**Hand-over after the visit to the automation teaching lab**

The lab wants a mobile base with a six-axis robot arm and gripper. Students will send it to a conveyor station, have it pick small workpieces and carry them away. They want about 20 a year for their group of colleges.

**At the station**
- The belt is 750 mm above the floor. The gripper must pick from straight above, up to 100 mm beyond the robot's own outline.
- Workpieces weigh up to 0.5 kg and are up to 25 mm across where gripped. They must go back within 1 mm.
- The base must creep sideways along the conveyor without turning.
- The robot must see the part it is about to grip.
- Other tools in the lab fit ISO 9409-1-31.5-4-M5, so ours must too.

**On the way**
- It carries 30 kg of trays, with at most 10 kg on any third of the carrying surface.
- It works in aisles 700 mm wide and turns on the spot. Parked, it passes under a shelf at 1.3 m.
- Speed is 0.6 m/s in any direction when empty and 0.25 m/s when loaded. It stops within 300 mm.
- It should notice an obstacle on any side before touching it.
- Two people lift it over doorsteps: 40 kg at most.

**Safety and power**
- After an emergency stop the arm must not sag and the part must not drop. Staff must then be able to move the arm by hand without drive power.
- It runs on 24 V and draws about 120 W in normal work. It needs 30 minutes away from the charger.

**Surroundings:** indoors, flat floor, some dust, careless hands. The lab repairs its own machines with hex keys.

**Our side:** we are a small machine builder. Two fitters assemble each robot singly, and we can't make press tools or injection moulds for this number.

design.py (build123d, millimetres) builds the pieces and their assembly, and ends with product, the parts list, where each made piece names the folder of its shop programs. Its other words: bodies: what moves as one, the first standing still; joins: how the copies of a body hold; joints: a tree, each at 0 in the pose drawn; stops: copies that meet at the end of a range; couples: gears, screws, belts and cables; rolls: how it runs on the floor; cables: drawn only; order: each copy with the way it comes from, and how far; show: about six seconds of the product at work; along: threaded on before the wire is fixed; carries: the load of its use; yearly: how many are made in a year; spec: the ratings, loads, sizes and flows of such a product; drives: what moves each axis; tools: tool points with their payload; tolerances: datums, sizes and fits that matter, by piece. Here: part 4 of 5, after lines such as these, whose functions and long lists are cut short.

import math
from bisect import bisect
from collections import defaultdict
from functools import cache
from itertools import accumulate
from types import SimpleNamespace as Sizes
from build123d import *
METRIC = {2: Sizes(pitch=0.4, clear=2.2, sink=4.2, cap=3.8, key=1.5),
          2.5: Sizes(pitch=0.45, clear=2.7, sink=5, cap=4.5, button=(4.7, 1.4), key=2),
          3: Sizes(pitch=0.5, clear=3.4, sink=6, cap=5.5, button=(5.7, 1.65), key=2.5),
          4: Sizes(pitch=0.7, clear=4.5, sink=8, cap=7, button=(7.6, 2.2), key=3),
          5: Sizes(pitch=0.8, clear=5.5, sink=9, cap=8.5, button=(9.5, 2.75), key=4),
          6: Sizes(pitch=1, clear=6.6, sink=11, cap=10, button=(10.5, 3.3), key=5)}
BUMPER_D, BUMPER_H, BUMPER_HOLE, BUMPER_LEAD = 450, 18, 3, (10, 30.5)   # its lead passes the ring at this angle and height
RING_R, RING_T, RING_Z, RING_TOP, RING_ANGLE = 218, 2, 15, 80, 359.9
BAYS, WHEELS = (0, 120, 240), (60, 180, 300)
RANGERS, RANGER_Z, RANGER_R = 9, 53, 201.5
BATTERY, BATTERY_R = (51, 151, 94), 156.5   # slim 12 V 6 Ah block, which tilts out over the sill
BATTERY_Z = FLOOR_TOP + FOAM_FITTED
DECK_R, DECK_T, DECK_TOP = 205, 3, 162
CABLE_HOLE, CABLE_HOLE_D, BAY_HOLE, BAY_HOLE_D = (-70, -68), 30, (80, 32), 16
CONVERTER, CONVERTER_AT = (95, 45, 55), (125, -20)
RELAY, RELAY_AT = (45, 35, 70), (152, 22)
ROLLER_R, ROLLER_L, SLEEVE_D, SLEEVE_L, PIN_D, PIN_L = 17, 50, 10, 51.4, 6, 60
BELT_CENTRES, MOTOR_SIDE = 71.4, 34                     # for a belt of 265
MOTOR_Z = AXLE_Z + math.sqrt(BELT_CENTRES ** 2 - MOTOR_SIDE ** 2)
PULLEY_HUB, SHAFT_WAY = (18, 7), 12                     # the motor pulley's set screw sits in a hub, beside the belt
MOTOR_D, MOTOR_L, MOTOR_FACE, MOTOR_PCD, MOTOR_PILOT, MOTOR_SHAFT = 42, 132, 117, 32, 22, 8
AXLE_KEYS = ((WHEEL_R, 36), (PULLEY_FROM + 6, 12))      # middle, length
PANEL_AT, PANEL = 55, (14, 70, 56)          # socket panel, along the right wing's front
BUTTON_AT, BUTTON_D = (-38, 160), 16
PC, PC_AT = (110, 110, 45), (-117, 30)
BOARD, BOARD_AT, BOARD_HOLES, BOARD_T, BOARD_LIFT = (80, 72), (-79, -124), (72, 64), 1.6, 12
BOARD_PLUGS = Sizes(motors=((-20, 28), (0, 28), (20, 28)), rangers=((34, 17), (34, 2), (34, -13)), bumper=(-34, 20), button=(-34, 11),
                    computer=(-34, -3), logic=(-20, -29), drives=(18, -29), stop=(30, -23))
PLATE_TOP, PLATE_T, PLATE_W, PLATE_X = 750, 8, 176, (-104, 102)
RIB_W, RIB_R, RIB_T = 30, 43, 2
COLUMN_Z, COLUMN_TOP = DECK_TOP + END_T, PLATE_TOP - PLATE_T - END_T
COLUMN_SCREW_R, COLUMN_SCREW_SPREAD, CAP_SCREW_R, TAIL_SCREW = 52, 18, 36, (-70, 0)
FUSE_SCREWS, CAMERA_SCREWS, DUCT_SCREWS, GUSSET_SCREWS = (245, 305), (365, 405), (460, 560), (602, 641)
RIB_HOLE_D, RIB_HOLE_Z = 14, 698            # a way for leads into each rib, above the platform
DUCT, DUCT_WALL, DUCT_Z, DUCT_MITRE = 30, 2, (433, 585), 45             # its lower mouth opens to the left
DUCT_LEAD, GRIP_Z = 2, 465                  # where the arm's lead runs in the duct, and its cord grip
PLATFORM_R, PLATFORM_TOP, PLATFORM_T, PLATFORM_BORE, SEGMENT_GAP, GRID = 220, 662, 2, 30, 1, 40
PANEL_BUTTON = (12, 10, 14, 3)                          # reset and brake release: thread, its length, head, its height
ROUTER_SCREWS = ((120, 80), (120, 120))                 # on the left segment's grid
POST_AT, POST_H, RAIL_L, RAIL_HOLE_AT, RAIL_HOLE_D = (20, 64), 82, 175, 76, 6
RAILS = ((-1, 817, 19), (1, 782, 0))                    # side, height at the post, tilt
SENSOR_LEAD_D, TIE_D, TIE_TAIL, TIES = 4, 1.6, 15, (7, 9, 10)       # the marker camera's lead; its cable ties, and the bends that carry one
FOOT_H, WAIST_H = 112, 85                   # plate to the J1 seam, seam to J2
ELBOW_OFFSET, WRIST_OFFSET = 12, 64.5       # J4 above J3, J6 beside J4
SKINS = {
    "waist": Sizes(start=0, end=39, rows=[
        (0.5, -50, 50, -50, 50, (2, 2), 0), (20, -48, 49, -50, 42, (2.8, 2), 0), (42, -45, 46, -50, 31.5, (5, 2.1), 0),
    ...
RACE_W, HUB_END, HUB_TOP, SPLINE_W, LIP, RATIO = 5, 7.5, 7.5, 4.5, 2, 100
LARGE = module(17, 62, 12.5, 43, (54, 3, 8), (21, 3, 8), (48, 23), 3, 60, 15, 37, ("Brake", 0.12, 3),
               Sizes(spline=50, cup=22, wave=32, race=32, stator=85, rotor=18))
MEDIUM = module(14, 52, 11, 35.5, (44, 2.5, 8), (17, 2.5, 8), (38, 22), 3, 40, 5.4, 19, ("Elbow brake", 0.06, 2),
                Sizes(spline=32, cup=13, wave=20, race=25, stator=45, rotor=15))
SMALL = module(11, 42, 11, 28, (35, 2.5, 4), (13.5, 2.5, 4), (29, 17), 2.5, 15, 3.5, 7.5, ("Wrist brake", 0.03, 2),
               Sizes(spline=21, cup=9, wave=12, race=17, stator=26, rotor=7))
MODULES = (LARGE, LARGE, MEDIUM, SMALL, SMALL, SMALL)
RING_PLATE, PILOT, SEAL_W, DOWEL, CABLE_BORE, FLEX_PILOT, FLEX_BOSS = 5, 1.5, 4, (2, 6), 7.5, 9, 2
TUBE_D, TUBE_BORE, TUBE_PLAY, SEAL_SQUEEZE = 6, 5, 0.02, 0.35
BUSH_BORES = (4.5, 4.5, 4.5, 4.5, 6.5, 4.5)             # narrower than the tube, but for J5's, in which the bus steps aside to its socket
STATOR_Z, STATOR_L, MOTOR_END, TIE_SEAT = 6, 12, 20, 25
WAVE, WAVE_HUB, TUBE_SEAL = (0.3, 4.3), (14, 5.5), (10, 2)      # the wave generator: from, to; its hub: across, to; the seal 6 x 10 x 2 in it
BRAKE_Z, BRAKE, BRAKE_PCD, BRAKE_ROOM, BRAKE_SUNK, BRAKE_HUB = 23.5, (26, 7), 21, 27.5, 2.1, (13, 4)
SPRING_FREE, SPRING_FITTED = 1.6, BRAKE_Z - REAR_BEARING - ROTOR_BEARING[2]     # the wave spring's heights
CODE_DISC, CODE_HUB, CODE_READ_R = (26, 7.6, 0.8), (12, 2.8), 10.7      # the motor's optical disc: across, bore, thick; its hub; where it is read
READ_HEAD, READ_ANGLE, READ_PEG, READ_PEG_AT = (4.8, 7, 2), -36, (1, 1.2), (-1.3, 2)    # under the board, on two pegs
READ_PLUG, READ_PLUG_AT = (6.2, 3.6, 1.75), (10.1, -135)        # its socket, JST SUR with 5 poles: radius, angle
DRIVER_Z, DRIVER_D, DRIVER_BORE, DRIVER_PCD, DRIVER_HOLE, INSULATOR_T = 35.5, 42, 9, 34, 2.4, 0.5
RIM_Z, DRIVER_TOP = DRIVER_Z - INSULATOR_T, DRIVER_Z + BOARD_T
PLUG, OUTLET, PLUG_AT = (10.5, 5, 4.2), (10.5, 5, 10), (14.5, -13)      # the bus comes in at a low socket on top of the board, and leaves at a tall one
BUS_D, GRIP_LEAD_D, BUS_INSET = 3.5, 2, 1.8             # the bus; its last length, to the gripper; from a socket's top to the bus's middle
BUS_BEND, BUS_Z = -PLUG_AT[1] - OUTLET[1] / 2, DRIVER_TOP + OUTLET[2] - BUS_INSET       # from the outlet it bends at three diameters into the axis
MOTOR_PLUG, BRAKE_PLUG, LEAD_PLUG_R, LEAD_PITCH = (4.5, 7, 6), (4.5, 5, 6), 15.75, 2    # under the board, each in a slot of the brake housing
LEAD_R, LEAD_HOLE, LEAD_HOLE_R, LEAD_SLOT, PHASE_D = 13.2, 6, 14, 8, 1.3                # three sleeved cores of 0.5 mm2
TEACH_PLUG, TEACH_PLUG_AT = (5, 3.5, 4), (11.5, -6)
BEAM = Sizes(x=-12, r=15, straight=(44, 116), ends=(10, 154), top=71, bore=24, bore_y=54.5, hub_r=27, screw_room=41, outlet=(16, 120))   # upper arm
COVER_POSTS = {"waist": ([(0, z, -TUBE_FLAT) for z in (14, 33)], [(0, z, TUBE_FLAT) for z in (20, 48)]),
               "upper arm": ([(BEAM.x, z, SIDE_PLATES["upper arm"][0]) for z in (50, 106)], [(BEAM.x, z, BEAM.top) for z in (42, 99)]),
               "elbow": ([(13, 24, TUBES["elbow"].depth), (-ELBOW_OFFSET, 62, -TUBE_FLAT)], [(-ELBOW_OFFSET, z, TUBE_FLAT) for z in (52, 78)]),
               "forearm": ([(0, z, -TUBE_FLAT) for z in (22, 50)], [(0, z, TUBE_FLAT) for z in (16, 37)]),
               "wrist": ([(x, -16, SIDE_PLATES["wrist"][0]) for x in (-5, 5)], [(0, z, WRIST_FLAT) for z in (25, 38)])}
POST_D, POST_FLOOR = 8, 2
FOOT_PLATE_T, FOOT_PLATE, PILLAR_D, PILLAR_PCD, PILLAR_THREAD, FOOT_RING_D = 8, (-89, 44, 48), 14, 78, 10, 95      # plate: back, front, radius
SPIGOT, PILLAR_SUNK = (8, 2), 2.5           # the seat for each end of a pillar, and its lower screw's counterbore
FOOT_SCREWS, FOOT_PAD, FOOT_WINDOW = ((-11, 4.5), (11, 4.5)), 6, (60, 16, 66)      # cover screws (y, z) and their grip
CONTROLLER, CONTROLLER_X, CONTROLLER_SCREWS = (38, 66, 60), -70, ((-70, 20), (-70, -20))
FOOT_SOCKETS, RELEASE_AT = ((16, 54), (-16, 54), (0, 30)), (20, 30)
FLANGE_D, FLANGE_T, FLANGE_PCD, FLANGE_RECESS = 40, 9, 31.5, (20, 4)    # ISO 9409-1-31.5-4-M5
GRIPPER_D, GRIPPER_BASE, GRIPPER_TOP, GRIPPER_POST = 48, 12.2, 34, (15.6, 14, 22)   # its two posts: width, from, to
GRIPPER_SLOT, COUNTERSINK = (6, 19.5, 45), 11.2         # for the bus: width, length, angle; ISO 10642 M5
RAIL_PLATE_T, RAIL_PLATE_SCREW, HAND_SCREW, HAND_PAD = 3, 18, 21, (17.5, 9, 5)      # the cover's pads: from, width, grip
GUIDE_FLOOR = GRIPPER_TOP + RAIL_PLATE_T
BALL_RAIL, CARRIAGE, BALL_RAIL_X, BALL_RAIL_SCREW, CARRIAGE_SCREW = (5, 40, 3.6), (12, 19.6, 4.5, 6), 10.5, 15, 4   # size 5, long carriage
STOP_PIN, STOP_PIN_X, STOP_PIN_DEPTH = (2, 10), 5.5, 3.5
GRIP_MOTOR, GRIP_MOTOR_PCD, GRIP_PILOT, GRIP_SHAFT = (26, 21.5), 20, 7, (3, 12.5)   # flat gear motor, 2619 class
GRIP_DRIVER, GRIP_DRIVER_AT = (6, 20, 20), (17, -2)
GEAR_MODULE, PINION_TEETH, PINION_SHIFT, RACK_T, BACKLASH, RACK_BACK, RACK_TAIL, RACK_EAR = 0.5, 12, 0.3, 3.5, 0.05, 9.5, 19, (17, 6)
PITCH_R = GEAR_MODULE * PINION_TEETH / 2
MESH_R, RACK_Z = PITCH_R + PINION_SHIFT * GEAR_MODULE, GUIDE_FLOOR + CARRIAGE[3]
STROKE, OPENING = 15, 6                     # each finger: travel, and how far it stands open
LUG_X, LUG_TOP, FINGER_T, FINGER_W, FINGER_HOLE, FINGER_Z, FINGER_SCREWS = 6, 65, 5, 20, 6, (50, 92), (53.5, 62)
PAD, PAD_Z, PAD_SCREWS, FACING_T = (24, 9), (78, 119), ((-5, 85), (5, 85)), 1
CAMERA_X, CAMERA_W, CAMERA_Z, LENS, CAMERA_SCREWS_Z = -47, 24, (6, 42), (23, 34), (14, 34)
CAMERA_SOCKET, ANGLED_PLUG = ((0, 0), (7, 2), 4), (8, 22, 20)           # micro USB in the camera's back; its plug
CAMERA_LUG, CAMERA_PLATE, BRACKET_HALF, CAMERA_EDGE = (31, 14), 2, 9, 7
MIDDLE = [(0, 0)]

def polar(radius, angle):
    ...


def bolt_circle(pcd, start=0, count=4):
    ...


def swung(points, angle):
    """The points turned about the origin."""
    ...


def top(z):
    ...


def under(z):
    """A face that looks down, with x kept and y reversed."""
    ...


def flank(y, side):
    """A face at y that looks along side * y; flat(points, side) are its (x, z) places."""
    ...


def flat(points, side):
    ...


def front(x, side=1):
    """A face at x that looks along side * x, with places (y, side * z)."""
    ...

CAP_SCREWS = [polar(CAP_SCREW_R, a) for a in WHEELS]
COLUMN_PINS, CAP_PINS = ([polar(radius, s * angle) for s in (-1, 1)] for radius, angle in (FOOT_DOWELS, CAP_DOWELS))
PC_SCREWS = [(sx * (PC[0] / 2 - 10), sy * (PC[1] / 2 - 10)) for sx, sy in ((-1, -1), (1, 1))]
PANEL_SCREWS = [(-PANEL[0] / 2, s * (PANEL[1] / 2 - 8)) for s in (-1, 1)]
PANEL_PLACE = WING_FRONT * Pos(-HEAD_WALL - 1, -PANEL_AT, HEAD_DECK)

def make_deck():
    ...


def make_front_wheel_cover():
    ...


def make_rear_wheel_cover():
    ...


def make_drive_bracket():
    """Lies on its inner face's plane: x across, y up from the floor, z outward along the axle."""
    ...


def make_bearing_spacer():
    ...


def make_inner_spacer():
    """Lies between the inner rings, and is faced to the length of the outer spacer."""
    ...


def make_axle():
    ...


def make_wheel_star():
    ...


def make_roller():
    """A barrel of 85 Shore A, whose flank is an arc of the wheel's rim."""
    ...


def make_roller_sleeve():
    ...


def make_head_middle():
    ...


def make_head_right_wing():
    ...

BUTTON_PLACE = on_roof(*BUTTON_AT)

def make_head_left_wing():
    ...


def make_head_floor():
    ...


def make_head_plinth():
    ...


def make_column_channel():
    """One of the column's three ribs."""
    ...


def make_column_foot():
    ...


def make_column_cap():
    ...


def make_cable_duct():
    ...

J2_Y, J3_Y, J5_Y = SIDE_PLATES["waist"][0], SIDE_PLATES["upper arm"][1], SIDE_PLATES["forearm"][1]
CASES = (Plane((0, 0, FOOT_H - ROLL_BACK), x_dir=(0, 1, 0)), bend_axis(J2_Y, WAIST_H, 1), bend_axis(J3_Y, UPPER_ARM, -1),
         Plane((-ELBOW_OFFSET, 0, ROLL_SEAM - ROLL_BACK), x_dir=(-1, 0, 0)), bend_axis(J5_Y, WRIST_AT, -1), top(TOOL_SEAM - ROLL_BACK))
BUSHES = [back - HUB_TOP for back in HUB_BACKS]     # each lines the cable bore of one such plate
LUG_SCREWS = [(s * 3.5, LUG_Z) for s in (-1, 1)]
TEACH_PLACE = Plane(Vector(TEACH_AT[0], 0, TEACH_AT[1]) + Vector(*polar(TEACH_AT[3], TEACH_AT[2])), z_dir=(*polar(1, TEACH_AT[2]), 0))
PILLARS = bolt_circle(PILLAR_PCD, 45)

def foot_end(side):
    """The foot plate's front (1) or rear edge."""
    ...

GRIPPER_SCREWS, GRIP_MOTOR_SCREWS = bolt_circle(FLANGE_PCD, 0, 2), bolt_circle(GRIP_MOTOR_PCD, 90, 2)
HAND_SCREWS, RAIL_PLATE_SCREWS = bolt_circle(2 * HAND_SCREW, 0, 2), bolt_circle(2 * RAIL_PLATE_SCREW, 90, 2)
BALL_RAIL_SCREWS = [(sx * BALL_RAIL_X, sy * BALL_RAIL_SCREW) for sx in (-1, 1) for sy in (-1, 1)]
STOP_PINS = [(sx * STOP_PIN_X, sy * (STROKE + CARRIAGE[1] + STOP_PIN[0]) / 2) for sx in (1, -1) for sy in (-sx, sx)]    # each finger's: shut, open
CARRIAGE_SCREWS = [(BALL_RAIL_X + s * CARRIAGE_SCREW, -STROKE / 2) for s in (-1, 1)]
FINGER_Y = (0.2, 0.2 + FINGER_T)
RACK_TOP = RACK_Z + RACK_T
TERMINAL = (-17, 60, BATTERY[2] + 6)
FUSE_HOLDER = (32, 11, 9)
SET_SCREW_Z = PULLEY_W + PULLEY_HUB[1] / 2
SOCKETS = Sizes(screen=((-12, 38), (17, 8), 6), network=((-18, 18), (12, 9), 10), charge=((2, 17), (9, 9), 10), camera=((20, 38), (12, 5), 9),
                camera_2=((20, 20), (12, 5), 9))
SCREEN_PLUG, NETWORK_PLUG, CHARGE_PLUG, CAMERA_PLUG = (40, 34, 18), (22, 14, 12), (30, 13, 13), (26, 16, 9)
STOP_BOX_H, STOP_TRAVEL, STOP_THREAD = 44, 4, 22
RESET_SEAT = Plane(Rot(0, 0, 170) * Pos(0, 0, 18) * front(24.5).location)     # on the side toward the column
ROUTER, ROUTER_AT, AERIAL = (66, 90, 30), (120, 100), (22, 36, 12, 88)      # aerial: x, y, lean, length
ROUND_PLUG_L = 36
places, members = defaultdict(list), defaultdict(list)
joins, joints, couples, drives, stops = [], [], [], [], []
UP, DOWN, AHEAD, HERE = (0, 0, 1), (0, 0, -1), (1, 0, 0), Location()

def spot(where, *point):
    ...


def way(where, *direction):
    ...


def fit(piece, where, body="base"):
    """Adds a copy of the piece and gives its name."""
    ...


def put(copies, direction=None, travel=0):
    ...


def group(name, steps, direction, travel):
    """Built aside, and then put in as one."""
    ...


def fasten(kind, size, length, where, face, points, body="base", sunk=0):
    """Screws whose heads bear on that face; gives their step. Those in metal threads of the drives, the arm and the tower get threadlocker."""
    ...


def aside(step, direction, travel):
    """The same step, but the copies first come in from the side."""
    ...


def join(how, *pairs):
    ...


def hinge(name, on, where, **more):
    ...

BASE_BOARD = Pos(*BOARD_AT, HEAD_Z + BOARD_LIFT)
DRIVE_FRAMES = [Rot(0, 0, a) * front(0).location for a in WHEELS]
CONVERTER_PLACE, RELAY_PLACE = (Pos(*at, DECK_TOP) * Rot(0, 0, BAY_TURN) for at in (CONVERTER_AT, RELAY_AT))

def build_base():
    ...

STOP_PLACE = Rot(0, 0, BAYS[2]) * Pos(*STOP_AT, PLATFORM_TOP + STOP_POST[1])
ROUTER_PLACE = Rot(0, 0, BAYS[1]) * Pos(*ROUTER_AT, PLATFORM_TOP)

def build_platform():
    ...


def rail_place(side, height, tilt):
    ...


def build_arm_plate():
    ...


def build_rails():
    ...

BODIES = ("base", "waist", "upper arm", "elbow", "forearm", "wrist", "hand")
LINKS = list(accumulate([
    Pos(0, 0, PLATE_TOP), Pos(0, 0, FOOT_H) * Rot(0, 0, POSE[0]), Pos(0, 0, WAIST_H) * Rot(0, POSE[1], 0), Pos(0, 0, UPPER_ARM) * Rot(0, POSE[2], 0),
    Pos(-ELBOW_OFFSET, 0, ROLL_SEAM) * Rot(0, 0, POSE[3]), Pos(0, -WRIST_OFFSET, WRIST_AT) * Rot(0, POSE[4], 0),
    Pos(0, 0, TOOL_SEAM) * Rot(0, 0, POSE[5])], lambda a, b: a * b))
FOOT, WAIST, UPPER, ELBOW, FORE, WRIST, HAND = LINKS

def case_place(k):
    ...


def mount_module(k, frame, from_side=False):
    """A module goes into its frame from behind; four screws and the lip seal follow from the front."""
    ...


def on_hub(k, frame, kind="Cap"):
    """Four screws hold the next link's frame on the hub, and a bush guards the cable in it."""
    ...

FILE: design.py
def cover(k, side):
    """One half of link k's skin, and its two screws."""
    link, at = BODIES[k], LINKS[k]
    half = fit(f"{link.capitalize()} {'left' if side > 0 else 'right'} cover", at, link)
    return [put(half, way(at, 0, side, 0), 70),
            *(fasten("Button", 2.5, 5 if link == "wrist" else 6, at, flank(y + side * POST_FLOOR, side), flat([(x, z)], side), link, 70)
              for x, z, y in COVER_POSTS[link][side > 0])]


def build_foot():
    plate, ring = fit("Foot plate", FOOT), fit("Foot ring", FOOT * CASES[0].location)
    pins = [fit("Dowel 5x20", Pos(*at, COLUMN_TOP)) for at in CAP_PINS]     # they pass the arm plate and stand in the column's cap
    join("press", *((pin, plate) for pin in pins))
    return [put(plate), put(pins, DOWN, 12), put([fit("Foot pillar", FOOT * Pos(*at, FOOT_PLATE_T)) for at in PILLARS], UP, 20),
            fasten("Button", 4, 12, FOOT, under(PILLAR_SUNK), PILLARS, sunk=5),
            put(fit("Arm controller", FOOT * Pos(CONTROLLER_X, 0, FOOT_PLATE_T)), UP, 20), fasten("Cap", 3, 10, FOOT, under(4), CONTROLLER_SCREWS, sunk=4),
            *group("waist drive", [put(ring), *mount_module(0, ring)], UP, 75), fasten("Button", 4, 12, FOOT, top(FOOT_H - 1), PILLARS)]


def close_foot():
    steps, sockets = [], FOOT * front(CONTROLLER_X - CONTROLLER[0] / 2, -1).location
    for side, name in ((1, "Foot front cover"), (-1, "Foot rear cover")):
        steps += [put(fit(name, FOOT), (side, 0, 0), 120), fasten("Button", 3, 12, FOOT, foot_end(side).offset(FOOT_PAD), flat(FOOT_SCREWS, -side), sunk=4)]
    return [*steps, put(fit("Release button", sockets * Pos(RELEASE_AT[0], -RELEASE_AT[1])), (-1, 0, 0), 25),
            put([fit("Round plug", sockets * Pos(y, -z)) for y, z in FOOT_SOCKETS], (-1, 0, 0), 25)]


def build_hand():
    """The gear motor's pinion runs between two racks, each on a ball rail of its own."""
    body, out, back = "hand", way(HAND, *UP), way(HAND, *DOWN)
    face = HAND * Pos(0, 0, GRIPPER_TOP)
    frame, plate, driver = fit("Gripper body", HAND, body), fit("Rail plate", face, body), fit("Grip driver", HAND * Pos(*GRIP_DRIVER_AT, GRIPPER_BASE), body)
    motor, spindle, pinion = fit("Grip motor", face, body), fit("Grip motor shaft", face, "pinion"), fit("Pinion", HAND * Pos(0, 0, RACK_Z), "pinion")
    pins = [fit("Dowel 2x10", face * Pos(*at, -STOP_PIN_DEPTH), body) for at in STOP_PINS]
    join("glue", (pinion, spindle), (driver, frame))    # retaining compound, and the flat carries the torque; foam tape
    join("press", *((pin, frame) for pin in pins))
    per_degree = math.radians(PITCH_R)
    hinge("grip", body, face, moves="pinion", range=[-OPENING / per_degree, (STROKE - OPENING) / per_degree])
    # 16 N at each pad, and 29 N at the peak
    drives.append({"joint": "grip", "by": [motor, spindle], "rated": 0.1, "peak": 0.18, "speed": 145, "brake": False})
    guides, racks, fingers = [], [], []
    for n in (1, 2):
        name, side = f"finger {n}", HAND * Rot(0, 0, 180 * (n - 1))
        at, seat = side * Pos(0, OPENING), side * Pos(BALL_RAIL_X, 0, GUIDE_FLOOR)
        rail, carriage, rack = fit("Ball rail", seat, body), fit("Carriage", seat * Pos(0, OPENING - STROKE / 2), name), fit("Finger rack", at, name)
        joints.append({"name": name, "type": "slide", "on": body, "moves": name, "at": spot(seat, 0, 0, BALL_RAIL[2] / 2), "axis": way(at, 0, 1, 0),
                       "range": [-OPENING, STROKE - OPENING]})
        couples.append({"follows": name, "drive": "grip", "ratio": per_degree, "between": [rack, pinion]})
        stops.extend({"joint": name, "at": end, "between": [carriage, pin]} for end, pin in zip(joints[-1]["range"], pins[2 * n - 2:]))
        pad, facing = fit("Finger pad", at, name), fit("Pad facing", at, name)
        join("glue", (facing, pad))
        guides.append(put([rail, carriage], out, 12))
        racks += [put(rack, out, 10), fasten("Cap", 2, 4, at, top(RACK_TOP - 2), CARRIAGE_SCREWS, name, 2)]
        fingers += [put(fit("Finger", at, name), out, 30), fasten("Button", 2.5, 8, at, front(RACK_BACK), [(sum(FINGER_Y) / 2, z) for z in FINGER_SCREWS], name),
                    *group(f"pad {n}", [put(pad), put(facing, way(at, 0, -1, 0), 5)], way(at, 0, 1, 0), 20),
                    fasten("Button", 3, 8, at, flank(PAD[1] - 0.8, 1), flat(PAD_SCREWS, 1), name)]
    flange = fit("Tool flange", HAND, body)
    return [put(flange, out, 15), *on_hub(5, flange, "Button"), *group("gripper body", [put(frame), put(pins, out, 12)], out, 15),
            fasten("Countersunk", 5, 10, HAND, top(GRIPPER_BASE), GRIPPER_SCREWS, body, 25), put(driver, out, 30),
            *group("finger drive", [put(plate), put([motor, spindle], back, 20), fasten("Cap", 2, 6, HAND, top(GUIDE_FLOOR), GRIP_MOTOR_SCREWS, body, 8),
                                    *guides, fasten("Cap", 2, 6, HAND, under(GRIPPER_TOP), BALL_RAIL_SCREWS, body, 22), put(pinion, out, 10)], out, 35),
            fasten("Button", 3, 10, HAND, top(GUIDE_FLOOR), RAIL_PLATE_SCREWS, body, 10), *racks,
            put(fit("Hand cover", HAND, body), out, 70), fasten("Button", 2.5, 8, HAND, top(GUIDE_FLOOR + HAND_PAD[2]), HAND_SCREWS, body, 8), *fingers]


def build_arm():
    waist, upper, elbow, fore, wrist = (fit(f"{BODIES[k].capitalize()} frame", LINKS[k], BODIES[k]) for k in range(1, 6))
    left, right = way(WAIST, 0, 1, 0), way(WAIST, 0, -1, 0)
    button, tape = fit("Teach button", ELBOW * TEACH_PLACE.location * Pos(0, 0, -6), "elbow"), fit("Warning tape", UPPER, "upper arm")
    join("glue", (button, "Elbow right cover-1"), (tape, "Upper arm right cover-1"), (tape, "Upper arm left cover-1"))
    eye = WRIST * Pos(CAMERA_X, 0)
    plug = fit("Angled plug", eye * Pos(0, 0, CAMERA_Z[0]) * Rot(0, 90, 0), "wrist")
    join("press", (plug, "Wrist camera-1"))         # held by its contacts' springs and latches
    return [put(waist, UP, 15), *on_hub(0, waist), *mount_module(1, waist), *cover(1, 1), *cover(1, -1),
            *group("upper arm", [put(upper), *mount_module(2, upper), *cover(2, -1)], left, 30), *on_hub(1, upper), *cover(2, 1),
            put(tape) | {"in_place": "wound"},
            *group("elbow", [put(elbow), *mount_module(3, elbow, True), *cover(3, 1)], right, 30), *on_hub(2, elbow), *cover(3, -1),
            put(button, way(ELBOW * TEACH_PLACE.location, *UP), 12),
            put(fore, way(FORE, *UP), 15), *on_hub(3, fore), *mount_module(4, fore), *cover(4, -1), *cover(4, 1),
            *group("wrist", [put(wrist), *cover(5, 1)], way(FORE, 0, -1, 0), 30), *on_hub(4, wrist), *mount_module(5, wrist, True), *cover(5, -1),
            put([fit("Camera spacer", WRIST * front(-CAMERA_LUG[0]).location * Pos(*at), "wrist") for at in LUG_SCREWS], way(WRIST, -1, 0, 0), 15),
            put(fit("Camera bracket", WRIST, "wrist"), way(WRIST, -1, 0, 0), 15),
            fasten("Button", 2.5, 14, WRIST, front(-CAMERA_LUG[0] - CAMERA_PLATE, -1), flat(LUG_SCREWS, 1), "wrist"),
            put(fit("Wrist camera", eye, "wrist"), way(WRIST, -1, 0, 0), 25),
            fasten("Button", 3, 6, eye, flank(-CAMERA_W / 2 - CAMERA_PLATE, -1), flat([(0, z) for z in CAMERA_SCREWS_Z], -1), "wrist"),
            put(fit("Lens", eye * Pos(0, 0, CAMERA_Z[1]), "wrist"), way(WRIST, *UP), 25), put(plug, way(WRIST, *DOWN), 10), *build_hand()]


order = [*build_base(),
         *group("arm plate", [*build_arm_plate(), *group("foot", build_foot(), UP, 130),
                              fasten("Cap", 6, 14, HERE, under(PLATE_TOP - PLATE_T), [TAIL_SCREW])], UP, 30),
         *(aside(fasten("Cap", 6, 20, HERE, under(COLUMN_TOP), flat([at], 1)), (*polar(1, a), 0), 240) for at, a in zip(CAP_SCREWS, WHEELS)),
         *build_platform(), *build_arm(), *close_foot(), *build_rails()]


# ================================================================ cables
def run(where, *corners, body="base"):
    """Corners of a cable's way, given in a frame of that body."""
    return [(body, Vector(*spot(where, *corner))) for corner in corners]


def cable(d, finish, *runs, radius=200):
    """Straight from corner to corner, each corner rounded as far as its neighbours allow."""
    bodies, points = zip(*(corner for corners in runs for corner in corners))
    legs = [b - a for a, b in zip(points, points[1:])]
    turns = [0, *(math.tan(math.radians(a.get_angle(b)) / 2) for a, b in zip(legs, legs[1:])), 0]
    room = [leg.length / (a + b or 1) for leg, a, b in zip(legs, turns, turns[1:])]
    through = [(bodies[0], points[0], legs[0])]
    for k in range(1, len(legs)):
        before, after, r = legs[k - 1].normalized(), legs[k].normalized(), min(radius / min(turns[k], 1), room[k - 1], room[k])
        crown = points[k] + (after - before).normalized() * r * (math.hypot(1, turns[k]) - 1)
        arc = [(points[k] - before * r * turns[k], before), (crown, before + after), (points[k] + after * r * turns[k], after)]
        through += [(bodies[k], p, heading) for p, heading in arc[::1 if turns[k] > 0.45 else 2] if (p - through[-1][1]).length > d]
    if (points[-1] - through[-1][1]).length < d:
        through.pop()
    through.append((bodies[-1], points[-1], legs[-1]))
    return {"d": d, "finish": finish, "through": [[body, [round(v, 2) for v in p], [round(v, 3) for v in heading.normalized()]] for body, p, heading in through]}


BLACK_LEAD, RED_LEAD, ORANGE_LEAD, WHITE_LEAD, BLUE_LEAD = "black rubber", "#b02a1c plastic", "#c85a1e plastic", "#e4e2da plastic", "#4f86c0 plastic"

def arm_cables():
    """The bus runs from board to board through every hollow shaft"""
    level = [-m.gear - DRIVER_TOP - PLUG[2] / 2 for m in MODULES]
    inlet = [run(case_place(k), (0, PLUG_AT[0] + PLUG[1] / 2, z), body=BODIES[k]) for k, z in enumerate(level)]
    outlet = [run(case_place(k), (0, -BUS_BEND, -m.gear - BUS_Z), (0, 0, -m.gear - BUS_Z), body=BODIES[k]) for k, m in enumerate(MODULES)]
    inlet[3] = run(case_place(3), (0, PLUG_AT[0], level[3] - PLUG[2] / 2), body="elbow")
    inlet[5] = run(case_place(5), (0, PLUG_AT[0] + PLUG[1] / 2, -SMALL.gear - DRIVER_TOP - BUS_INSET), body="wrist")
    riser, (x, y) = polar(GRIPPER_SLOT[1] + 1, GRIPPER_SLOT[2]), GRIP_DRIVER_AT
    ways = [[(0, 0, 47), (0, J2_Y + level[1], 47)],
            [(0, BEAM.bore_y, 0), (-8, BEAM.bore_y, 30), (BEAM.x, BEAM.bore_y, BEAM.outlet[1]), (BEAM.x, 80, BEAM.outlet[1]), (0, J3_Y - level[2], 134)],
            [(0, -PLUG_AT[0], 0), (-ELBOW_OFFSET, -PLUG_AT[0], 22)],
            [(0, 0, 48), (0, J5_Y - level[4], 48)], [(0, 38, 0), (0, 27, -1.4)],
            [(0, 0, FLANGE_T + 1.8), (*riser, FLANGE_T + 1.8), (*riser, 26), (x - 1, y + GRIP_DRIVER[1] / 2, 26)]]
    head_lead = [*swung([(CODE_READ_R, -READ_HEAD[1] / 2), (CODE_READ_R, -READ_HEAD[1] / 2 - 3)], READ_ANGLE),
                 *swung([(READ_PLUG_AT[0], READ_PLUG[1] / 2 + 3), (READ_PLUG_AT[0], READ_PLUG[1] / 2)], READ_PLUG_AT[1])]
    out = [cable(BUS_D, BLACK_LEAD, run(FOOT, (CONTROLLER_X + CONTROLLER[0] / 2, 0, CASES[0].origin.Z + level[0])), inlet[0]),
           cable(GRIP_LEAD_D, RED_LEAD, run(HAND, (*polar(GRIP_MOTOR[0] / 2, -52), 16), (11, -18.5, 19), (x, -17.5, 24), (x, y - GRIP_DRIVER[1] / 2, 27), body="hand"))]
    for k, m in enumerate(MODULES):
        rear, body, socket = case_place(k) * Pos(0, 0, -m.gear), BODIES[k], MOTOR_PLUG[2] - DRIVER_Z
        out += [cable(BUS_D if k < 5 else GRIP_LEAD_D, BLACK_LEAD, outlet[k], run(LINKS[k + 1], *ways[k], body=BODIES[k + 1]), *inlet[k + 1:k + 2], radius=BUS_BEND),
                *(cable(PHASE_D, RED_LEAD, run(rear, (LEAD_R, s * (PHASE_D + 0.1), -STATOR_Z - STATOR_L), (LEAD_PLUG_R, s * LEAD_PITCH, socket), body=body))
                  for s in (-1, 0, 1)),
                *(cable(0.8, BLUE_LEAD, run(rear, (-BRAKE[0] / 2, y, -BRAKE_Z - 3), (-LEAD_PLUG_R, y, -BRAKE_Z - 3), (-LEAD_PLUG_R, y, socket), body=body))
                  for y in (-LEAD_PITCH / 2, LEAD_PITCH / 2)),
                cable(1, WHITE_LEAD, run(rear * under(-DRIVER_Z + READ_HEAD[2] / 2).location, *((*at, 0) for at in head_lead), body=body))]
    for s, finish in ((-1, WHITE_LEAD), (1, BLACK_LEAD)):
        pole = case_place(3) * under(-SMALL.gear - DRIVER_TOP - TEACH_PLUG[2]).location * Pos(*TEACH_PLUG_AT) * Pos(s * LEAD_PITCH / 2, 0)
        button = run(ELBOW * Pos(-0.3 * s, 0.6 * s), (-34, -13.7, 73.5), (-34, -13.7, 68), (-33.5, -13.3, 42), (-31, -12, 26 + 0.7 * s), body="elbow")
        out.append(cable(1, finish, button, run(pole, (0, 0, 5.5 - 0.7 * s), (0, 0, 0), body="elbow"), radius=4))
    return out


UNDER_DECK, UNDER_HEAD = (148.5, 153), DECK_TOP + 9
LANES = [(CABLE_HOLE[0] + x, CABLE_HOLE[1] + y) for x, y in bolt_circle(21, 0, 9) + bolt_circle(7, 0, 3)]


def to_board(lane, level, plug, arch=228):
    """Up through the deck and the head's floor, over, and down on a plug of the base board."""
    x, y = LANES[lane]
    return run(HERE, (x, y, level), (x, y, arch)) + run(BASE_BOARD, (*plug, arch - BASE_BOARD.position.Z), (*plug, BOARD_T))


def chassis_cables():
    """Motors, rangers, bumper and batteries"""
    low, high = UNDER_DECK
    ranger = lambda angle, *corners: run(Rot(0, 0, angle) * Pos(RANGER_R + 3.6, 0, RANGER_Z), *corners)
    out, tail = [], MOTOR_FACE - MOTOR_L
    for frame, lane, plug in zip(DRIVE_FRAMES, (3, 2, 1), BOARD_PLUGS.motors):
        leaves = run(frame, (MOTOR_SIDE, MOTOR_Z, tail), (MOTOR_SIDE, MOTOR_Z, tail - 15), (MOTOR_SIDE, low, tail - 15))
        out.append(cable(3.5, BLACK_LEAD, leaves, to_board(lane, low, plug), radius=12.5))
    for bay, lane, plug in zip(BAYS, (0, 4, 8), BOARD_PLUGS.rangers):
        for s in (-1, 1):
            out.append(cable(2, WHITE_LEAD, ranger(bay, (0, s * 6.5, -7), (0, s * 37, -7)), ranger(bay + s * 40, (0, -s * 37, -7), (0, -s * 6.5, -7))))
        rises = run(Rot(0, 0, bay), (191, 36, RANGER_Z + 12), (191, 36, 138), (110, 25, 138), (80, 20, high))
        out.append(cable(2.5, BLACK_LEAD, ranger(bay, (0, 6.5, 7), (0, 20, 7)), rises, to_board(lane, high, plug, 234), radius=10))
    bumper = run(Rot(0, 0, BUMPER_LEAD[0]), (RING_R + 0.05, 0, BUMPER_LEAD[1]), (170, 0, BUMPER_LEAD[1]), (120, -20, 100), (85, -20, high))
    out.append(cable(2, BLACK_LEAD, bumper, to_board(5, high, BOARD_PLUGS.bumper), radius=10))
    pole = lambda bay, s: run(Rot(0, 0, bay) * Pos(BATTERY_R + TERMINAL[0], s * TERMINAL[1]),
                              (0, 0, BATTERY_Z + (TERMINAL[2] if s > 0 else BATTERY[2] + FUSE_HOLDER[2])), (0, 0, low))
    riser = lambda s, z: run(HERE, (BAY_HOLE[0] - 3 * s, BAY_HOLE[1] + 2 * s, low), (BAY_HOLE[0] - 3 * s, BAY_HOLE[1] + 2 * s, z - 30),
                             (RIB_R + 16, 52, z), (RIB_R + 16, 22, z))
    return [*out, cable(4, BLACK_LEAD, pole(120, 1), run(HERE, (-90, 50, low), (-90, -55, low)), pole(240, -1)[::-1], radius=13),
            cable(4, RED_LEAD, pole(120, -1), run(HERE, (-10, 90, low), (30, 52, low)), riser(1, 270), radius=13),
            cable(4, BLACK_LEAD, pole(240, 1), run(HERE, (0, -80, low), (60, -10, low)), riser(-1, 252), radius=13)]


def head_cables():
    """Inside the head"""
    side, back = PC_AT[1] - PC[1] / 2, -PANEL[0]
    button = (run(BUTTON_PLACE, (0, 0, -20), (0, 0, -34)) + run(HERE, (-100, 90, 245), (-130, -40, 245))
              + run(BASE_BOARD, (*BOARD_PLUGS.button, 40), (*BOARD_PLUGS.button, BOARD_T)))
    beside = lambda corners, x: [(body, point + Vector(x, 0, 0)) for body, point in corners]
    return [cable(4, BLACK_LEAD, run(BASE_BOARD, (*BOARD_PLUGS.computer, BOARD_T), (*BOARD_PLUGS.computer, 20)),
                  run(HERE, (-150, -110, 215), (-150, side, 215)), radius=13),
            cable(5, BLACK_LEAD, run(PANEL_PLACE, (back, 10, 48), (back - 30, 10, 52)), run(HERE, (-110, -100, 244), (-110, -70, 215), (-110, side, 215)), radius=16),
            *(cable(1.5, finish, beside(button, x), radius=10) for x, finish in ((-1, RED_LEAD), (1, BLACK_LEAD)))]


def bay_cables():
    """The loose wiring of the front bay, between fuse block, safety relay, converter and head."""
    face, relay, converter = RIB_R + 32, RELAY_PLACE * Pos(0, 0, RELAY[2]), CONVERTER_PLACE * Pos(0, 0, CONVERTER[2])
    back = lambda y, more=0: run(HERE, (62, y - 8, UNDER_HEAD + more), (0, y, UNDER_HEAD + more))
    fuse = lambda z: run(HERE, (RIB_R + 16, -22, z), (RIB_R + 16, -50, z))
    x, y = LANES[10]
    return [cable(4, ORANGE_LEAD, run(HERE, (face, 12, 290), (120, 25, 335)), run(relay, (-10, 13, 60), (-10, 13, 0))),
            cable(4, BLACK_LEAD, run(HERE, (face, -8, 275), (115, -20, 310)), run(relay, (-10, -13, 45), (-10, -13, 0))),
            cable(4, ORANGE_LEAD, run(relay, (14, 13, 0), (14, 13, 30)), run(HERE, (195, -5, 255), (215, -40, 172), (192, -78, 172), (188, -52, 245)),
                  run(converter, (42, 18, 30), (42, 18, 0))),
            cable(4, BLACK_LEAD, run(relay, (14, -13, 0), (14, -13, 45)), run(HERE, (140, -70, 250), (95, -85, 200)), back(-67),
                  to_board(9, UNDER_HEAD, BOARD_PLUGS.drives, 240), radius=30),
            cable(2.5, WHITE_LEAD, run(relay, (2, -13, 0), (2, -13, 50)), run(HERE, (135, -72, 262), (88, -88, 208)), back(-68, 11),
                  to_board(11, UNDER_HEAD + 11, BOARD_PLUGS.stop, 232), radius=12),
            cable(2.5, RED_LEAD, run(HERE, (face, -14, 255), (105, -22, 262)), run(converter, (-20, -18, 25), (-20, -18, 0)), radius=12),
            cable(3.5, BLACK_LEAD, fuse(285), run(HERE, (105, -75, 250), (90, -70, 195)), back(-72, 5), to_board(7, UNDER_HEAD + 5, BOARD_PLUGS.logic, 236), radius=16),
            cable(3, RED_LEAD, fuse(262), run(HERE, (80, -62, 225), (85, -60, 185)), back(-64, 9), run(HERE, (x, y, UNDER_HEAD + 9), (x, y, 222)),
                  run(PANEL_PLACE, (-PANEL[0] - 18, 20, 32), (-PANEL[0], 20, 32)), radius=30)]


def tower_cables():
    """Up the column to the platform, and the loops behind the arm's foot."""
    tip = CONTROLLER_X - CONTROLLER[0] / 2 - ROUND_PLUG_L
    plug = [run(FOOT, (tip, y, z), (tip - 25, y, z)) for y, z in FOOT_SOCKETS]
    corner = lambda angle, *heights: run(Rot(0, 0, angle), *((24, 0, z) for z in heights))
    duct = RIB_R + DUCT / 2 + DUCT_LEAD
    hank = [(x + 3 * k, y - 2 * k, PLATFORM_TOP + 4 + 6 * k + rise) for k in range(4)
            for x, y, rise in ((-2, -150, 0), (-86, -134, 0), (-78, -48, 2), (-22, -52, 4))]
    router = lambda y: run(ROUTER_PLACE, (-ROUTER[0] / 2 - 22, y, 15), (-ROUTER[0] / 2, y, 15))
    x, y = LANES[6]
    return [cable(6, BLACK_LEAD, run(CONVERTER_PLACE, (-42, 18, CONVERTER[2]), (-42, 18, 110)), run(HERE, (duct + 15, 45, 350), (duct, 35, 400), (duct, 0, 440),
                  (duct, 0, 596), (45, -42, 612)), corner(300, 628, 690), run(HERE, (25, -75, 690), *hank, (-30, -100, 700), (-90, -62, 722), (-170, -35, 735)), plug[2][::-1]),
            cable(5, WHITE_LEAD, plug[1], run(HERE, (-212, -40, 800), (-228, -80, 725), (-185, -110, 672)), run(STOP_PLACE, (0, -20, -38), (0, -20, 0))),
            cable(4, BLACK_LEAD, run(STOP_PLACE, (-20, 0, 0), (-20, 0, -16)), run(HERE, (-110, -40, 700), (-60, 0, 690)), corner(180, 690, 330),
                  run(HERE, (-50, 0, 310), (-40, 70, 305), (90, 70, 290)), run(RELAY_PLACE, (0, 13, RELAY[2] + 40), (0, 13, RELAY[2])), radius=40),
            cable(6, ORANGE_LEAD, plug[0], run(HERE, (-212, -15, 790), (-210, -55, 690), (-150, -62, 672), (-128, -30, 750), (-175, -10, 792),
                                               (-218, -25, 745), (-205, -40, 680), (-160, -32, 677)), run(ROUTER_PLACE, (0, ROUTER[1] / 2 + 20, 15), (0, ROUTER[1] / 2, 15))),
            cable(4, BLACK_LEAD, router(-10), run(HERE, (-40, 62, 700), (25, 50, 700)), corner(60, 700, 215), run(HERE, (10, 42, 180), (-40, 62, 176), (-75, 10, 174),
                  (x - 25, y + 10, 174), (x, y, 174), (x, y, 212), (-92, -60, 212), (-92, PC_AT[1] - PC[1] / 2, 212)), radius=14),
            cable(SENSOR_LEAD_D, BLACK_LEAD, run(rail_place(*RAILS[0]) * Pos(-30, 0, RAIL_L + 9), (-7, 0, 0), (-25, 0, 0)),
                  run(HERE, (90, -72, 852), (20, -62, 884), (-50, -58, 884), (-105, -30, 838), (-118, 45, 835), (-135, 70, 730), (-100, 112, 690)),
                  run(ROUTER_PLACE, (0, -ROUTER[1] / 2 - 20, 15), (0, -ROUTER[1] / 2, 15)))]


def cable_ties(lead):
    """Each goes once round that lead, and its tail stands up."""
    r, ties = (lead["d"] + TIE_D) / 2, []
    for _, point, heading in (lead["through"][k] for k in TIES):
        along = Vector(heading).normalized()
        across = Plane(point, x_dir=along.cross(Vector(UP)), z_dir=along).location
        ties.append(cable(TIE_D, BLACK_LEAD, run(across, (0, -r, TIE_D), (r, -r, TIE_D), (r, r, TIE_D / 2), (-r, r, 0), (-r, -TIE_TAIL, 0)), radius=r))
    return ties


def panel_cables():
    """Both cameras' leads, and the network and charging leads that trail over the floor."""
    def plugged(socket, plug, more):
        return run(PANEL_PLACE * Pos(0, *socket[0]), (plug[0], 0, 0), (plug[0] + more, 0, 0))

    eye, front_face = WRIST * Pos(CAMERA_X, -ANGLED_PLUG[1] / 2, CAMERA_Z[0] - ANGLED_PLUG[0] / 2), RIB_R + 24
    return [cable(3.5, BLACK_LEAD, run(eye, (0, 0, 0), (0, -28, 0), body="wrist"),
                  run(HERE, (35, -108, 1074), (37, -108, 935), (75, -116, 857), (72, -150, 779), (150, -165, 690), (160, -168, 636), (185, -150, 557), (203, -120, 185),
                      (275, -110, 125), (262, -150, 130), (150, -140, 182), (85, -125, 228)), plugged(SOCKETS.camera, CAMERA_PLUG, 25)[::-1]),
            cable(3.5, BLACK_LEAD, run(HERE, (front_face, 0, CAMERA_SCREWS[0] - 10), (front_face, 0, 335), (120, -45, 320), (135, -95, 230), (95, -120, 190)),
                  plugged(SOCKETS.camera_2, CAMERA_PLUG, 25)[::-1]),
            cable(5, BLUE_LEAD, plugged(SOCKETS.network, NETWORK_PLUG, 25),
                  run(HERE, (30, -225, 175), (-60, -232, 168), (-165, -175, 95), (-240, -95, 2.5), (-262, -50, 2.5), (-235, 160, 2.5), (-220, 294, 2.5), (-264, 388, 2.5))),
            cable(4.5, BLACK_LEAD, plugged(SOCKETS.charge, CHARGE_PLUG, 30),
                  run(HERE, (55, -195, 190), (-10, -222, 185), (-95, -212, 180), (-185, -165, 75), (-240, -120, 2.3), (-296, -113, 2.3), (-362, -162, 2.3)))]


# Rails
#   24 V battery, 20 A: two 12 V 6 Ah blocks in series, each fused 20 A on its plus terminal, to the fuse block and its main switch (2.5 mm2).
#   24 V logic, fused 5 A: fuse block to the base board and on to the PC; the PC feeds the router, and the router the marker camera.
#   24 V wheels, fused 5 A: fuse block, one 16 A path of the safety relay, base board (3 x 1.3 A). There a diode lets nothing flow back, and a chopper
#     holds the bridges' side under 31 V while the motors brake.
#   24 V arm, fused 15 A: fuse block, the relay's other 16 A path, converter (12.7 A at most). From there 10 A, fused 10 A: duct and black hank to the
#     foot's controller, then the bus (2 x 0.75 mm2, plugs of 10 A) from board to board. All motors and brakes at their full power take 9.2 A.
#   24 V standby, fused 2 A, not cut by a stop: fuse block by the thin red lead to the hank, the controller, and a third core of the bus to the gripper.
#   24 V release: standby through the button on the foot and a fourth core to the brakes' coils and switches; diodes keep it from the bridges.
#   5 V and 3.3 V: made on the base board (rangers, wheel encoders) and on each joint board. USB 5 V: PC to both cameras.
#   28 V 2 A charge: black trailing lead, socket panel, red lead, fuse block.
# Drivers and inputs
#   Wheel motors 1 to 3 and their encoders: one H-bridge each on the base board, by a six-core lead. A shunt in each motor's lead closes a current loop:
#     1.3 A at most, driving or braking.
#   Rangers 1 to 9: analogue inputs of the base board, three to a harness. Bumper and power button: two inputs of it.
#   Battery voltage: an analogue input of the base board. At 22.5 V it halts the wheels and has the arm parked, before the fuse block cuts off at 21 V.
#   Motors J1 to J6 (5.5 A at most): three-phase bridge of the joint board, by three red cores and a plug. Brakes: its low-side switch, by two blue ones.
#   Encoders: two heads under each joint board. A bought optical one, on a plug, reads the rotor's absolute angle; a magnetic one reads the output's, which
#     at power-up, with the brake's coil off, tells the rotor's turn. Teach button: input of J4's board. Grip motor and its encoder: the grip driver, on CAN.
#   Orange: controller to router. Blue: network. There is no fan.
# Travel: the base board ramps the wheels, in a stop too, so that all three stay down
#   Platform empty and arm folded: 0.8 m/s and 1.3 m/s2. It stops in 0.62 s and 0.25 m; 15 N m tip it, 24 N m right it.
#   Arm folded, and until the PC reports the platform empty: 0.3 m/s and 0.3 m/s2. It stops in 1 s and 0.15 m; if the power fails with 10 kg centred
#     150 mm out on one side, 6.7 N m tip it and 16 N m right it.
#   Arm out, or not reported folded: the wheels are ramped to a stop and stay there. The PC unfolds the arm only once they stand.
# Stop circuit, category 1
#   Two contacts of the stop button, and the reset button beside it, go by the black lead to the safety relay; the third goes by the white lead to the
#   arm's controller, which halts the joints. The relay's instant contact goes by the thin white lead to the base board, which brakes the wheels.
#   1.5 s later the relay cuts wheels and arm, and the joints' brakes close. They are friction brakes: if the power fails in mid-move, they slip at
#   a third of the reducers' peak torque or little more, until the arm stands. Two relays on the base board fall back as soon as its feed or its
#   microcontroller fails, and put a resistor across each wheel motor; that brakes with 14 N m of tipping moment from 0.8 m/s, and 6.7 N m from 0.3 m/s.
#   The gripper keeps hold. The release button lifts the brakes, without drive power, for as long as it is pressed; the arm is then moved by hand.
#   The reset button arms the relay again, after a stop and after switching on.
# A lead with several cores is drawn as one cable. The arm's bus is six PTFE cores in a braided sleeve, which twist in the hollow shafts between the
# fixed guide and the bush; their crimped contacts, like those of the motors, are threaded through first, and then pushed into their plugs
cables = [*arm_cables(), *chassis_cables(), *head_cables(), *bay_cables(), *tower_cables(), *cable_ties(tower_cables()[-1]), *panel_cables()]

# ================================================================ list of pieces
STEEL, ALU, NYLON = "stainless steel 304", "aluminium 6061-T6", "PA12"
WHITE, PALE, BLACK, BRUSHED, BRIGHT = "#ecece8 paint", "#cdc9b8 paint", "#1b1b1d plastic", "stainless steel", "aluminium"


def made(material, finish, *names):
    return {name: {"folder": name.lower().replace(" ", "_"), "material": material, "finish": finish} for name in names}


def bought(what, grams, finish, material="steel C45", **more):
    return {"bought": what, "grams": grams, "finish": finish, "material": material, **more}


def tapped(face, points, d, depth, male=False):
    pitch = METRIC[d].pitch if d in METRIC else 1
    return [{"male": male, "d": d, "pitch": pitch, "from": spot(face, x, y, 0), "to": spot(face, x, y, -depth)} for x, y in points]


def standard_screw(name):
    kind, _, size = name.split()
    return {"bought": {"Cap": "ISO4762", "Button": "ISO7380", "Countersunk": "ISO10642", "Tapping": "TAPPING"}[kind] + " " + size}


def module_pieces(m):
    n, g = m.size, m.grams
    reducer, bearing = f"strain wave reducer, component set size {n}, {RATIO}:1", f"crossed roller bearing {m.race[0]} x {m.race[1]} x {RACE_W}"
    motor = f"frameless brushless motor {m.stator[0]} x {STATOR_L}, 24 V {m.watts} W"
    brake = f"spring-applied friction brake for holding and emergency stops, 24 V {m.brake[2]} W {m.brake[1]} N m"
    return {**made(ALU, BRIGHT, f"Gear housing {n}", f"Motor housing {n}", f"Brake housing {n}"), **made("aluminium 7075-T6", BRIGHT, f"Output hub {n}"),
            **made("stainless steel 303", BRUSHED, f"Clamp plate {n}"),
            f"Crossed roller outer ring {n}": bought(bearing, round(0.55 * g.race), "steel", "bearing steel 100Cr6"),
            f"Crossed roller inner ring {n}": bought(bearing, round(0.45 * g.race), "steel", "bearing steel 100Cr6"),
            f"Circular spline {n}": bought(reducer, g.spline, "steel"), f"Flexspline {n}": bought(reducer, g.cup, "steel"),
            f"Wave generator {n}": bought(reducer, g.wave, "steel"),
            f"Stator {n}": bought(motor, g.stator, "copper"), f"Rotor {n}": bought(motor, g.rotor, "blackened steel"),
            m.brake[0]: bought(brake, 19, "blackened steel"), f"{m.brake[0]} hub": bought(brake, 2, "steel"),
            f"Lip seal {n}": bought(f"shaft lip seal {m.seal[0]} x {m.seal[1]} x {SEAL_W}", 1.5, "black rubber", "rubber NBR")}


WHEEL_MOTOR = "brushed gear motor 24 V 20 W 3600 rpm, planetary 16:1, encoder 500 lines"
GRIP_DRIVE, FINGER_GUIDE = "flat gear motor 26 x 21.5, 24 V 1 W, spur 207:1, 0.1 N m, with encoder", "miniature ball rail size 5, 40 long, preloaded"
STOP_SWITCH, ROTOR_BALLS = "emergency stop switch 22 mm, latching, 3 NC, 24 V 2 A", "ball bearing 6700-2RS 10 x 15 x 4"
pieces = {
    **made(STEEL, BRUSHED, "Chassis floor", "Chassis ring", "Bay sill", "Column channel", "Column foot", "Column cap", "Platform segment", "Platform rim",
           "Platform gusset", "Seam rib", "Cable tube", "Camera bracket"),
    **made("mild steel S235", PALE, "Deck"),
    **made(NYLON, PALE, "Front wheel cover", "Rear wheel cover", "Head middle", "Head right wing", "Head left wing"),
    **made(NYLON, BLACK, "Ranger holder", "Head plinth", "Finger pad"),
    **made(NYLON, WHITE, "Foot front cover", "Foot rear cover", "Hand cover", *(f"{link.capitalize()} {side} cover" for link in SKINS for side in ("right", "left"))),
    **made("aluminium 5052-H32", "black paint", "Head floor"),
    **made(ALU, BRIGHT, "Drive bracket", "Bearing spacer", "Wheel star", "Stop post", "Foot plate", "Foot pillar", "Foot ring", "Tool flange", "Gripper body",
           "Rail plate", "Finger", "Stop backing"),
    **made("aluminium 7075-T6", BRIGHT, *(f"{link.capitalize()} frame" for link in SKINS)),
    **made(ALU, WHITE, "Arm plate"), **made("aluminium 6063-T6", BRIGHT, "Slotted post", "Slotted rail"),
    **made("steel C45", "blackened steel", "Axle", "Pinion"), **made("stainless steel 303", BRUSHED, "Rotor shaft"),
    **made("brass C360", "nickel", "Finger rack"), **made("phosphor bronze", "bronze", "Roller sleeve"), **made("rubber NR", "dark grey rubber", "Roller"),
    **made("PVC", BLACK, "Cable duct"), **made("PET", "clear", "Board insulator"), **made("FR4", "green plastic", "Base board", "Joint board"),
    **module_pieces(LARGE), **module_pieces(MEDIUM), **module_pieces(SMALL),
    **made("stainless steel 303", BRUSHED, "Inner spacer"), **made("PA6", "#e8e2cf plastic", "Cable guide"),
    **{name: standard_screw(name) for name in places if name.split()[1:2] == ["screw"] and name != "Set screw M4x6"},
    "Set screw M4x6": {"bought": "ISO4026 M4x6"}, "Roller pin": {"bought": f"ISO2338 {PIN_D}x{PIN_L}"},
    **{name: {"bought": name.replace("Dowel", "ISO2338")} for name in places if name.startswith("Dowel")},
    **{f"Clinch nut M{size}": {"bought": f"CLINCH M{size}"} for size in (3, 6)},
    "Clinch nut M4": {"bought": "CLINCH M4", "material": "stainless steel 420", "finish": "stainless steel"},     # the hardened kind, for stainless sheet
    "E-clip": {"bought": "DIN6799 9"}, "Washer M5": {"bought": "ISO7089 M5"}, "Board standoff": {"bought": f"STANDOFF M3x{BOARD_LIFT}"},
    "Axle bearing outer ring": {"bought": "BEARING 6001"}, "Axle bearing inner ring": {"bought": "BEARING 6001"},
    **{f"Key 4x{length}": bought(f"parallel key DIN 6885 A 4 x 4 x {length}", length / 8, "steel") for _, length in AXLE_KEYS},
    "Wheel washer": bought("large washer ISO 7093 5.3 x 15 x 1.2", 1.5, "zinc steel"),
    "Keeper washer": bought("large washer ISO 7093 4.3 x 12 x 1", 0.8, "zinc steel"),
    "Head spacer": bought("spacer 10 x 4.5 x 25", 2, BLACK, "PA6"),
    "Slot nut": bought("slot nut M5 for slot 6", 2, "zinc steel", threads=tapped(top(-1.8), MIDDLE, 5, 3.2)),
    "Rail cap": bought("end cap for profile 20 x 40", 3, BLACK, "PA6"),
    "Wheel motor": bought(WHEEL_MOTOR, 720, "#2a2a2c paint", threads=tapped(top(0), bolt_circle(MOTOR_PCD, 45), 3, 8)),
    "Wheel motor shaft": bought(WHEEL_MOTOR, 14, "steel"),
    "Motor pulley": bought("timing pulley HTD 5M, 16 teeth, with hub, bore 8", 19, BRIGHT, ALU,
                           threads=tapped(flank(PULLEY_HUB[0] / 2, 1), flat([(0, SET_SCREW_Z)], 1), 4, 5)),
    "Axle pulley": bought("timing pulley HTD 5M, 32 teeth, bore 12 with keyway", 68, BRIGHT, ALU),
    "Belt": bought("timing belt HTD 265-5M-9", 9, "black rubber", "rubber CR"),
    "Bumper": bought("safety edge 18 x 7 with contact strip, 1390 long, 24 V", 200, "black rubber", "rubber EPDM"),
    "Ranger": bought("infrared range sensor GP2Y0A41, 40 to 300 mm, 5 V 12 mA", 4, BLACK, "ABS"),
    "Battery": bought("sealed lead battery 12 V 6 Ah", 1950, BLACK, "ABS"),
    "Battery fuse": bought("plug-on fuse holder with blade fuse 32 V 20 A", 6, BLACK, "PA6"),
    "Foam pad": bought("self-adhesive foam pad 100 x 40 x 3", 2, "black rubber", "foam"),
    "Battery strap": bought("webbing strap 20 x 400 with cam buckle", 12, "black fabric", "fabric", flexible=True),
    "Computer": bought("fanless embedded PC 24 V 25 W", 620, "#3a3c40 paint", ALU, threads=tapped(under(0), flat(PC_SCREWS, 1), 3, 8)),
    "Socket panel": bought("socket panel: network, 2 USB, VGA, charging 28 V 2 A", 45, "#55565a plastic", "ABS", threads=tapped(under(0), PANEL_SCREWS, 3, 8)),
    "Screen plug": bought("VGA dummy plug", 20, "#22307c plastic", "PVC"), "Network plug": bought("RJ45 plug with boot", 4, "#4f86c0 plastic", "PVC"),
    "Charge plug": bought("DC plug 28 V 3 A", 8, BLACK, "PVC"), "Camera plug": bought("USB plug", 6, BLACK, "PVC"),
    "Angled plug": bought("angled micro USB plug", 4, BLACK, "PVC"),
    "Power button": bought("lit push button switch 16 mm, 24 V 1 A", 8, "#a49be0 plastic", "PC", threads=tapped(top(-1), MIDDLE, BUTTON_D, 12, True)),
    "Button nut": bought("lock nut M16 x 1", 2, "nickel", "brass C360", threads=tapped(top(0), MIDDLE, BUTTON_D, 3)),
    "Teach button": bought("push button switch 9 mm, 3.3 V 50 mA", 1, "#a9aba8 plastic", "PC"),
    "Arm converter": bought("DC converter 18 to 36 V in, 24 V 10 A out, with output fuse 10 A", 330, "#46484c paint", ALU,
                            threads=tapped(under(0), [(s * (CONVERTER[0] / 2 - 10), 0) for s in (-1, 1)], 4, 11)),
    "Safety relay": bought("safety relay 24 V, two channels, reset input, 1 instant contact, 2 doubled paths of 16 A DC that open after 1.5 s",
                           160, "#bdb896 plastic", "PA6",
                           threads=tapped(under(0), [(s * (RELAY[0] / 2 - 10), 0) for s in (-1, 1)], 4, 11)),
    "Fuse block": bought("fuse block 32 V with main switch and cut-off at 21 V: fuses 15 A (arm), 5 A (wheels), 5 A (logic), 2 A (standby), 3 A (charging)", 110, BLACK, "PA6"),
    "Base camera": bought("USB camera 5 V 0.3 A", 70, BLACK, "ABS"),
    "Stop box": bought("enclosure for a 22 mm switch", 60, "#f0efe8 plastic", "PC",
                       threads=tapped(under(0), MIDDLE, 5, 12) + tapped(top(STOP_BOX_H), MIDDLE, STOP_THREAD, 16)
                       + tapped(RESET_SEAT, MIDDLE, PANEL_BUTTON[0], PANEL_BUTTON[1] + 2)),
    **{f"{name} button": bought("push button switch 12 mm, 1 NO, 24 V 2 A", 5, finish, "PC", threads=tapped(top(0), MIDDLE, *PANEL_BUTTON[:2], True))
       for name, finish in (("Reset", "#2a58b0 plastic"), ("Release", BLACK))},
    "Stop switch": bought(STOP_SWITCH, 25, "#e3b21c plastic", "PA6", threads=tapped(top(0), MIDDLE, STOP_THREAD, 14, True)),
    "Stop knob": bought(STOP_SWITCH, 10, "#c0201c plastic", "PA6"),
    "Router": bought("wireless router with aerial, power over Ethernet 24 V 5 W", 170, "#2c2c2e plastic", "ABS",
                     threads=tapped(under(0), flat([(x - ROUTER_AT[0], y - ROUTER_AT[1]) for x, y in ROUTER_SCREWS], 1), 5, 12)),
    "Dock sensor": bought("marker camera, power over Ethernet 24 V 2 W", 45, "#8d9096 paint", ALU),
    "Arm controller": bought("motion controller with CAN (120 ohm terminator), Ethernet, stop input and brake chopper, 24 V 6 W", 150, "#2a2a2c paint", ALU,
                             threads=tapped(under(0), [(x - CONTROLLER_X, y) for x, y in CONTROLLER_SCREWS], 3, 8)
                             + tapped(front(-CONTROLLER[0] / 2, -1), flat([(y, z - FOOT_PLATE_T) for y, z in FOOT_SOCKETS], 1), 12, 9)
                             + tapped(front(-CONTROLLER[0] / 2, -1), [(RELEASE_AT[0], FOOT_PLATE_T - RELEASE_AT[1])], PANEL_BUTTON[0], PANEL_BUTTON[1] + 2)),
    "Round plug": bought("keyed plug M12, 63 V 12 A", 14, BLACK, "PA6", threads=tapped(top(0), MIDDLE, 12, 7, True)),
    "Rotor bearing outer ring": bought(ROTOR_BALLS, 1.1, "steel", "bearing steel 100Cr6"),
    "Rotor bearing inner ring": bought(ROTOR_BALLS, 0.8, "steel", "bearing steel 100Cr6"),
    "Wave spring": bought(f"two-turn wave spring for a bearing of 15, free height {SPRING_FREE}, 20 N at {SPRING_FITTED:g}", 0.2, "steel", "spring steel",
                          flexible=True),
    "Motor encoder ring": bought("reflective absolute code disc 26 on an aluminium hub, bore 9 with a flat", 1.5, BRIGHT, ALU),
    "Read head": bought("optical read head for an absolute code disc 26, SPI, 5 V 60 mA, with five colour-coded leads", 0.3, BLACK, "PC"),
    "Output encoder ring": bought("encoder magnet ring 12 x 6 x 2, magnetised across its diameter", 1.2, "nickel"),
    "Tube seal": bought(f"shaft lip seal {TUBE_D} x {TUBE_SEAL[0]} x {TUBE_SEAL[1]}, without spring", 0.2, "black rubber", "rubber NBR"),
    **{f"Cable bush {n:g}": bought(f"nylon cable bush {CABLE_BORE} x {bore} x {n:g}", n / 40, BLACK, "PA6") for n, bore in zip(BUSHES, BUSH_BORES)},

    **{f"Grommet {d}": bought(f"cable grommet for a hole of {d}", d / 20, "black rubber", "rubber EPDM") for d in (CABLE_HOLE_D, BAY_HOLE_D, RIB_HOLE_D)},
    "Cord grip": bought("slit rubber cord grip 26 x 26 for a cable of 6", 6, "black rubber", "rubber EPDM"),
    **{f"{name} socket": bought(f"keyed connector with its plug, 50 V, {poles}", 0.4, "#e8e2cf plastic", "PA6")
       for name, poles in (("Bus", "2 poles of 10 A and 4 of 2 A"), ("Outlet", "2 poles of 10 A and 4 of 2 A, raised"), ("Motor", "3 poles of 6 A"),
                           ("Brake", "2 poles of 2 A"), ("Teach", "2 poles of 1 A"), ("Encoder", "5 poles of 0.5 A"))},
    "Screw cap": bought("soft ribbed push-in screw cap 8", 0.1, "#cdc9b8 plastic", "TPE"),
    "Camera spacer": bought("spacer 5 x 2.7 x 7", 0.8, "nickel", "brass C360"),
    "Warning tape": bought("yellow warning tape 13 wide", 1, "#d9b52c plastic", "PVC", flexible=True),
    "Grip motor": bought(GRIP_DRIVE, 26, "steel", threads=tapped(top(0), GRIP_MOTOR_SCREWS, 2, 4)),
    "Grip driver": bought("CAN servo driver for a DC motor with encoder, 24 V 1 A, with keyed plugs and a 120 ohm terminator", 4, BLACK, "FR4"),
    "Ball rail": bought(FINGER_GUIDE, 5, "stainless steel", "stainless steel 420", threads=tapped(under(0), bolt_circle(2 * BALL_RAIL_SCREW, 90, 2), 2, BALL_RAIL[2])),
    "Carriage": bought(FINGER_GUIDE, 5, "stainless steel", "stainless steel 420", threads=tapped(top(CARRIAGE[3]), bolt_circle(2 * CARRIAGE_SCREW, 0, 2), 2, 3.2)),
    "Pad facing": bought("self-adhesive rubber pad 24 x 26 x 1", 0.8, "black rubber", "rubber NBR"),
    "Grip motor shaft": bought(GRIP_DRIVE, 1, "steel"),
    "Wrist camera": bought("USB colour camera 5 V 0.3 A", 45, "#c9cacc paint", ALU, threads=tapped(top(CAMERA_Z[1]), MIDDLE, 12, 6)
                           + tapped(flank(-CAMERA_W / 2, -1), flat([(0, z) for z in CAMERA_SCREWS_Z], -1), 3, 6)),
    "Lens": bought("lens 8 mm, M12 mount", 25, BLACK, ALU, threads=tapped(top(0), MIDDLE, 12, 5, True)),
}


def copies(piece, shape):
    return [place * shape for place in places[piece]]


if __name__ == "__main__":
    assembly = Compound(children=[
        *copies("Deck", make_deck()),  # Deck
        *copies("Cable duct", make_cable_duct()),  # Cable duct
        *copies("Drive bracket", make_drive_bracket()),  # Drive bracket
        *copies("Axle", make_axle()),  # Axle
        *copies("Bearing spacer", make_bearing_spacer()),  # Bearing spacer
        *copies("Inner spacer", make_inner_spacer()),  # Inner spacer
        *copies("Wheel star", make_wheel_star()),  # Wheel star
        *copies("Roller sleeve", make_roller_sleeve()),  # Roller sleeve
        *copies("Roller", make_roller()),  # Roller
        *copies("Front wheel cover", make_front_wheel_cover()),  # Front wheel cover
        *copies("Rear wheel cover", make_rear_wheel_cover()),  # Rear wheel cover
        *copies("Column foot", make_column_foot()),  # Column foot
        *copies("Column cap", make_column_cap()),  # Column cap
        *copies("Column channel", make_column_channel()),  # Column channel
        *copies("Head plinth", make_head_plinth()),  # Head plinth
        *copies("Head floor", make_head_floor()),  # Head floor
        *copies("Head left wing", make_head_left_wing()),  # Head left wing
        *copies("Head middle", make_head_middle()),  # Head middle
        *copies("Head right wing", make_head_right_wing()),  # Head right wing
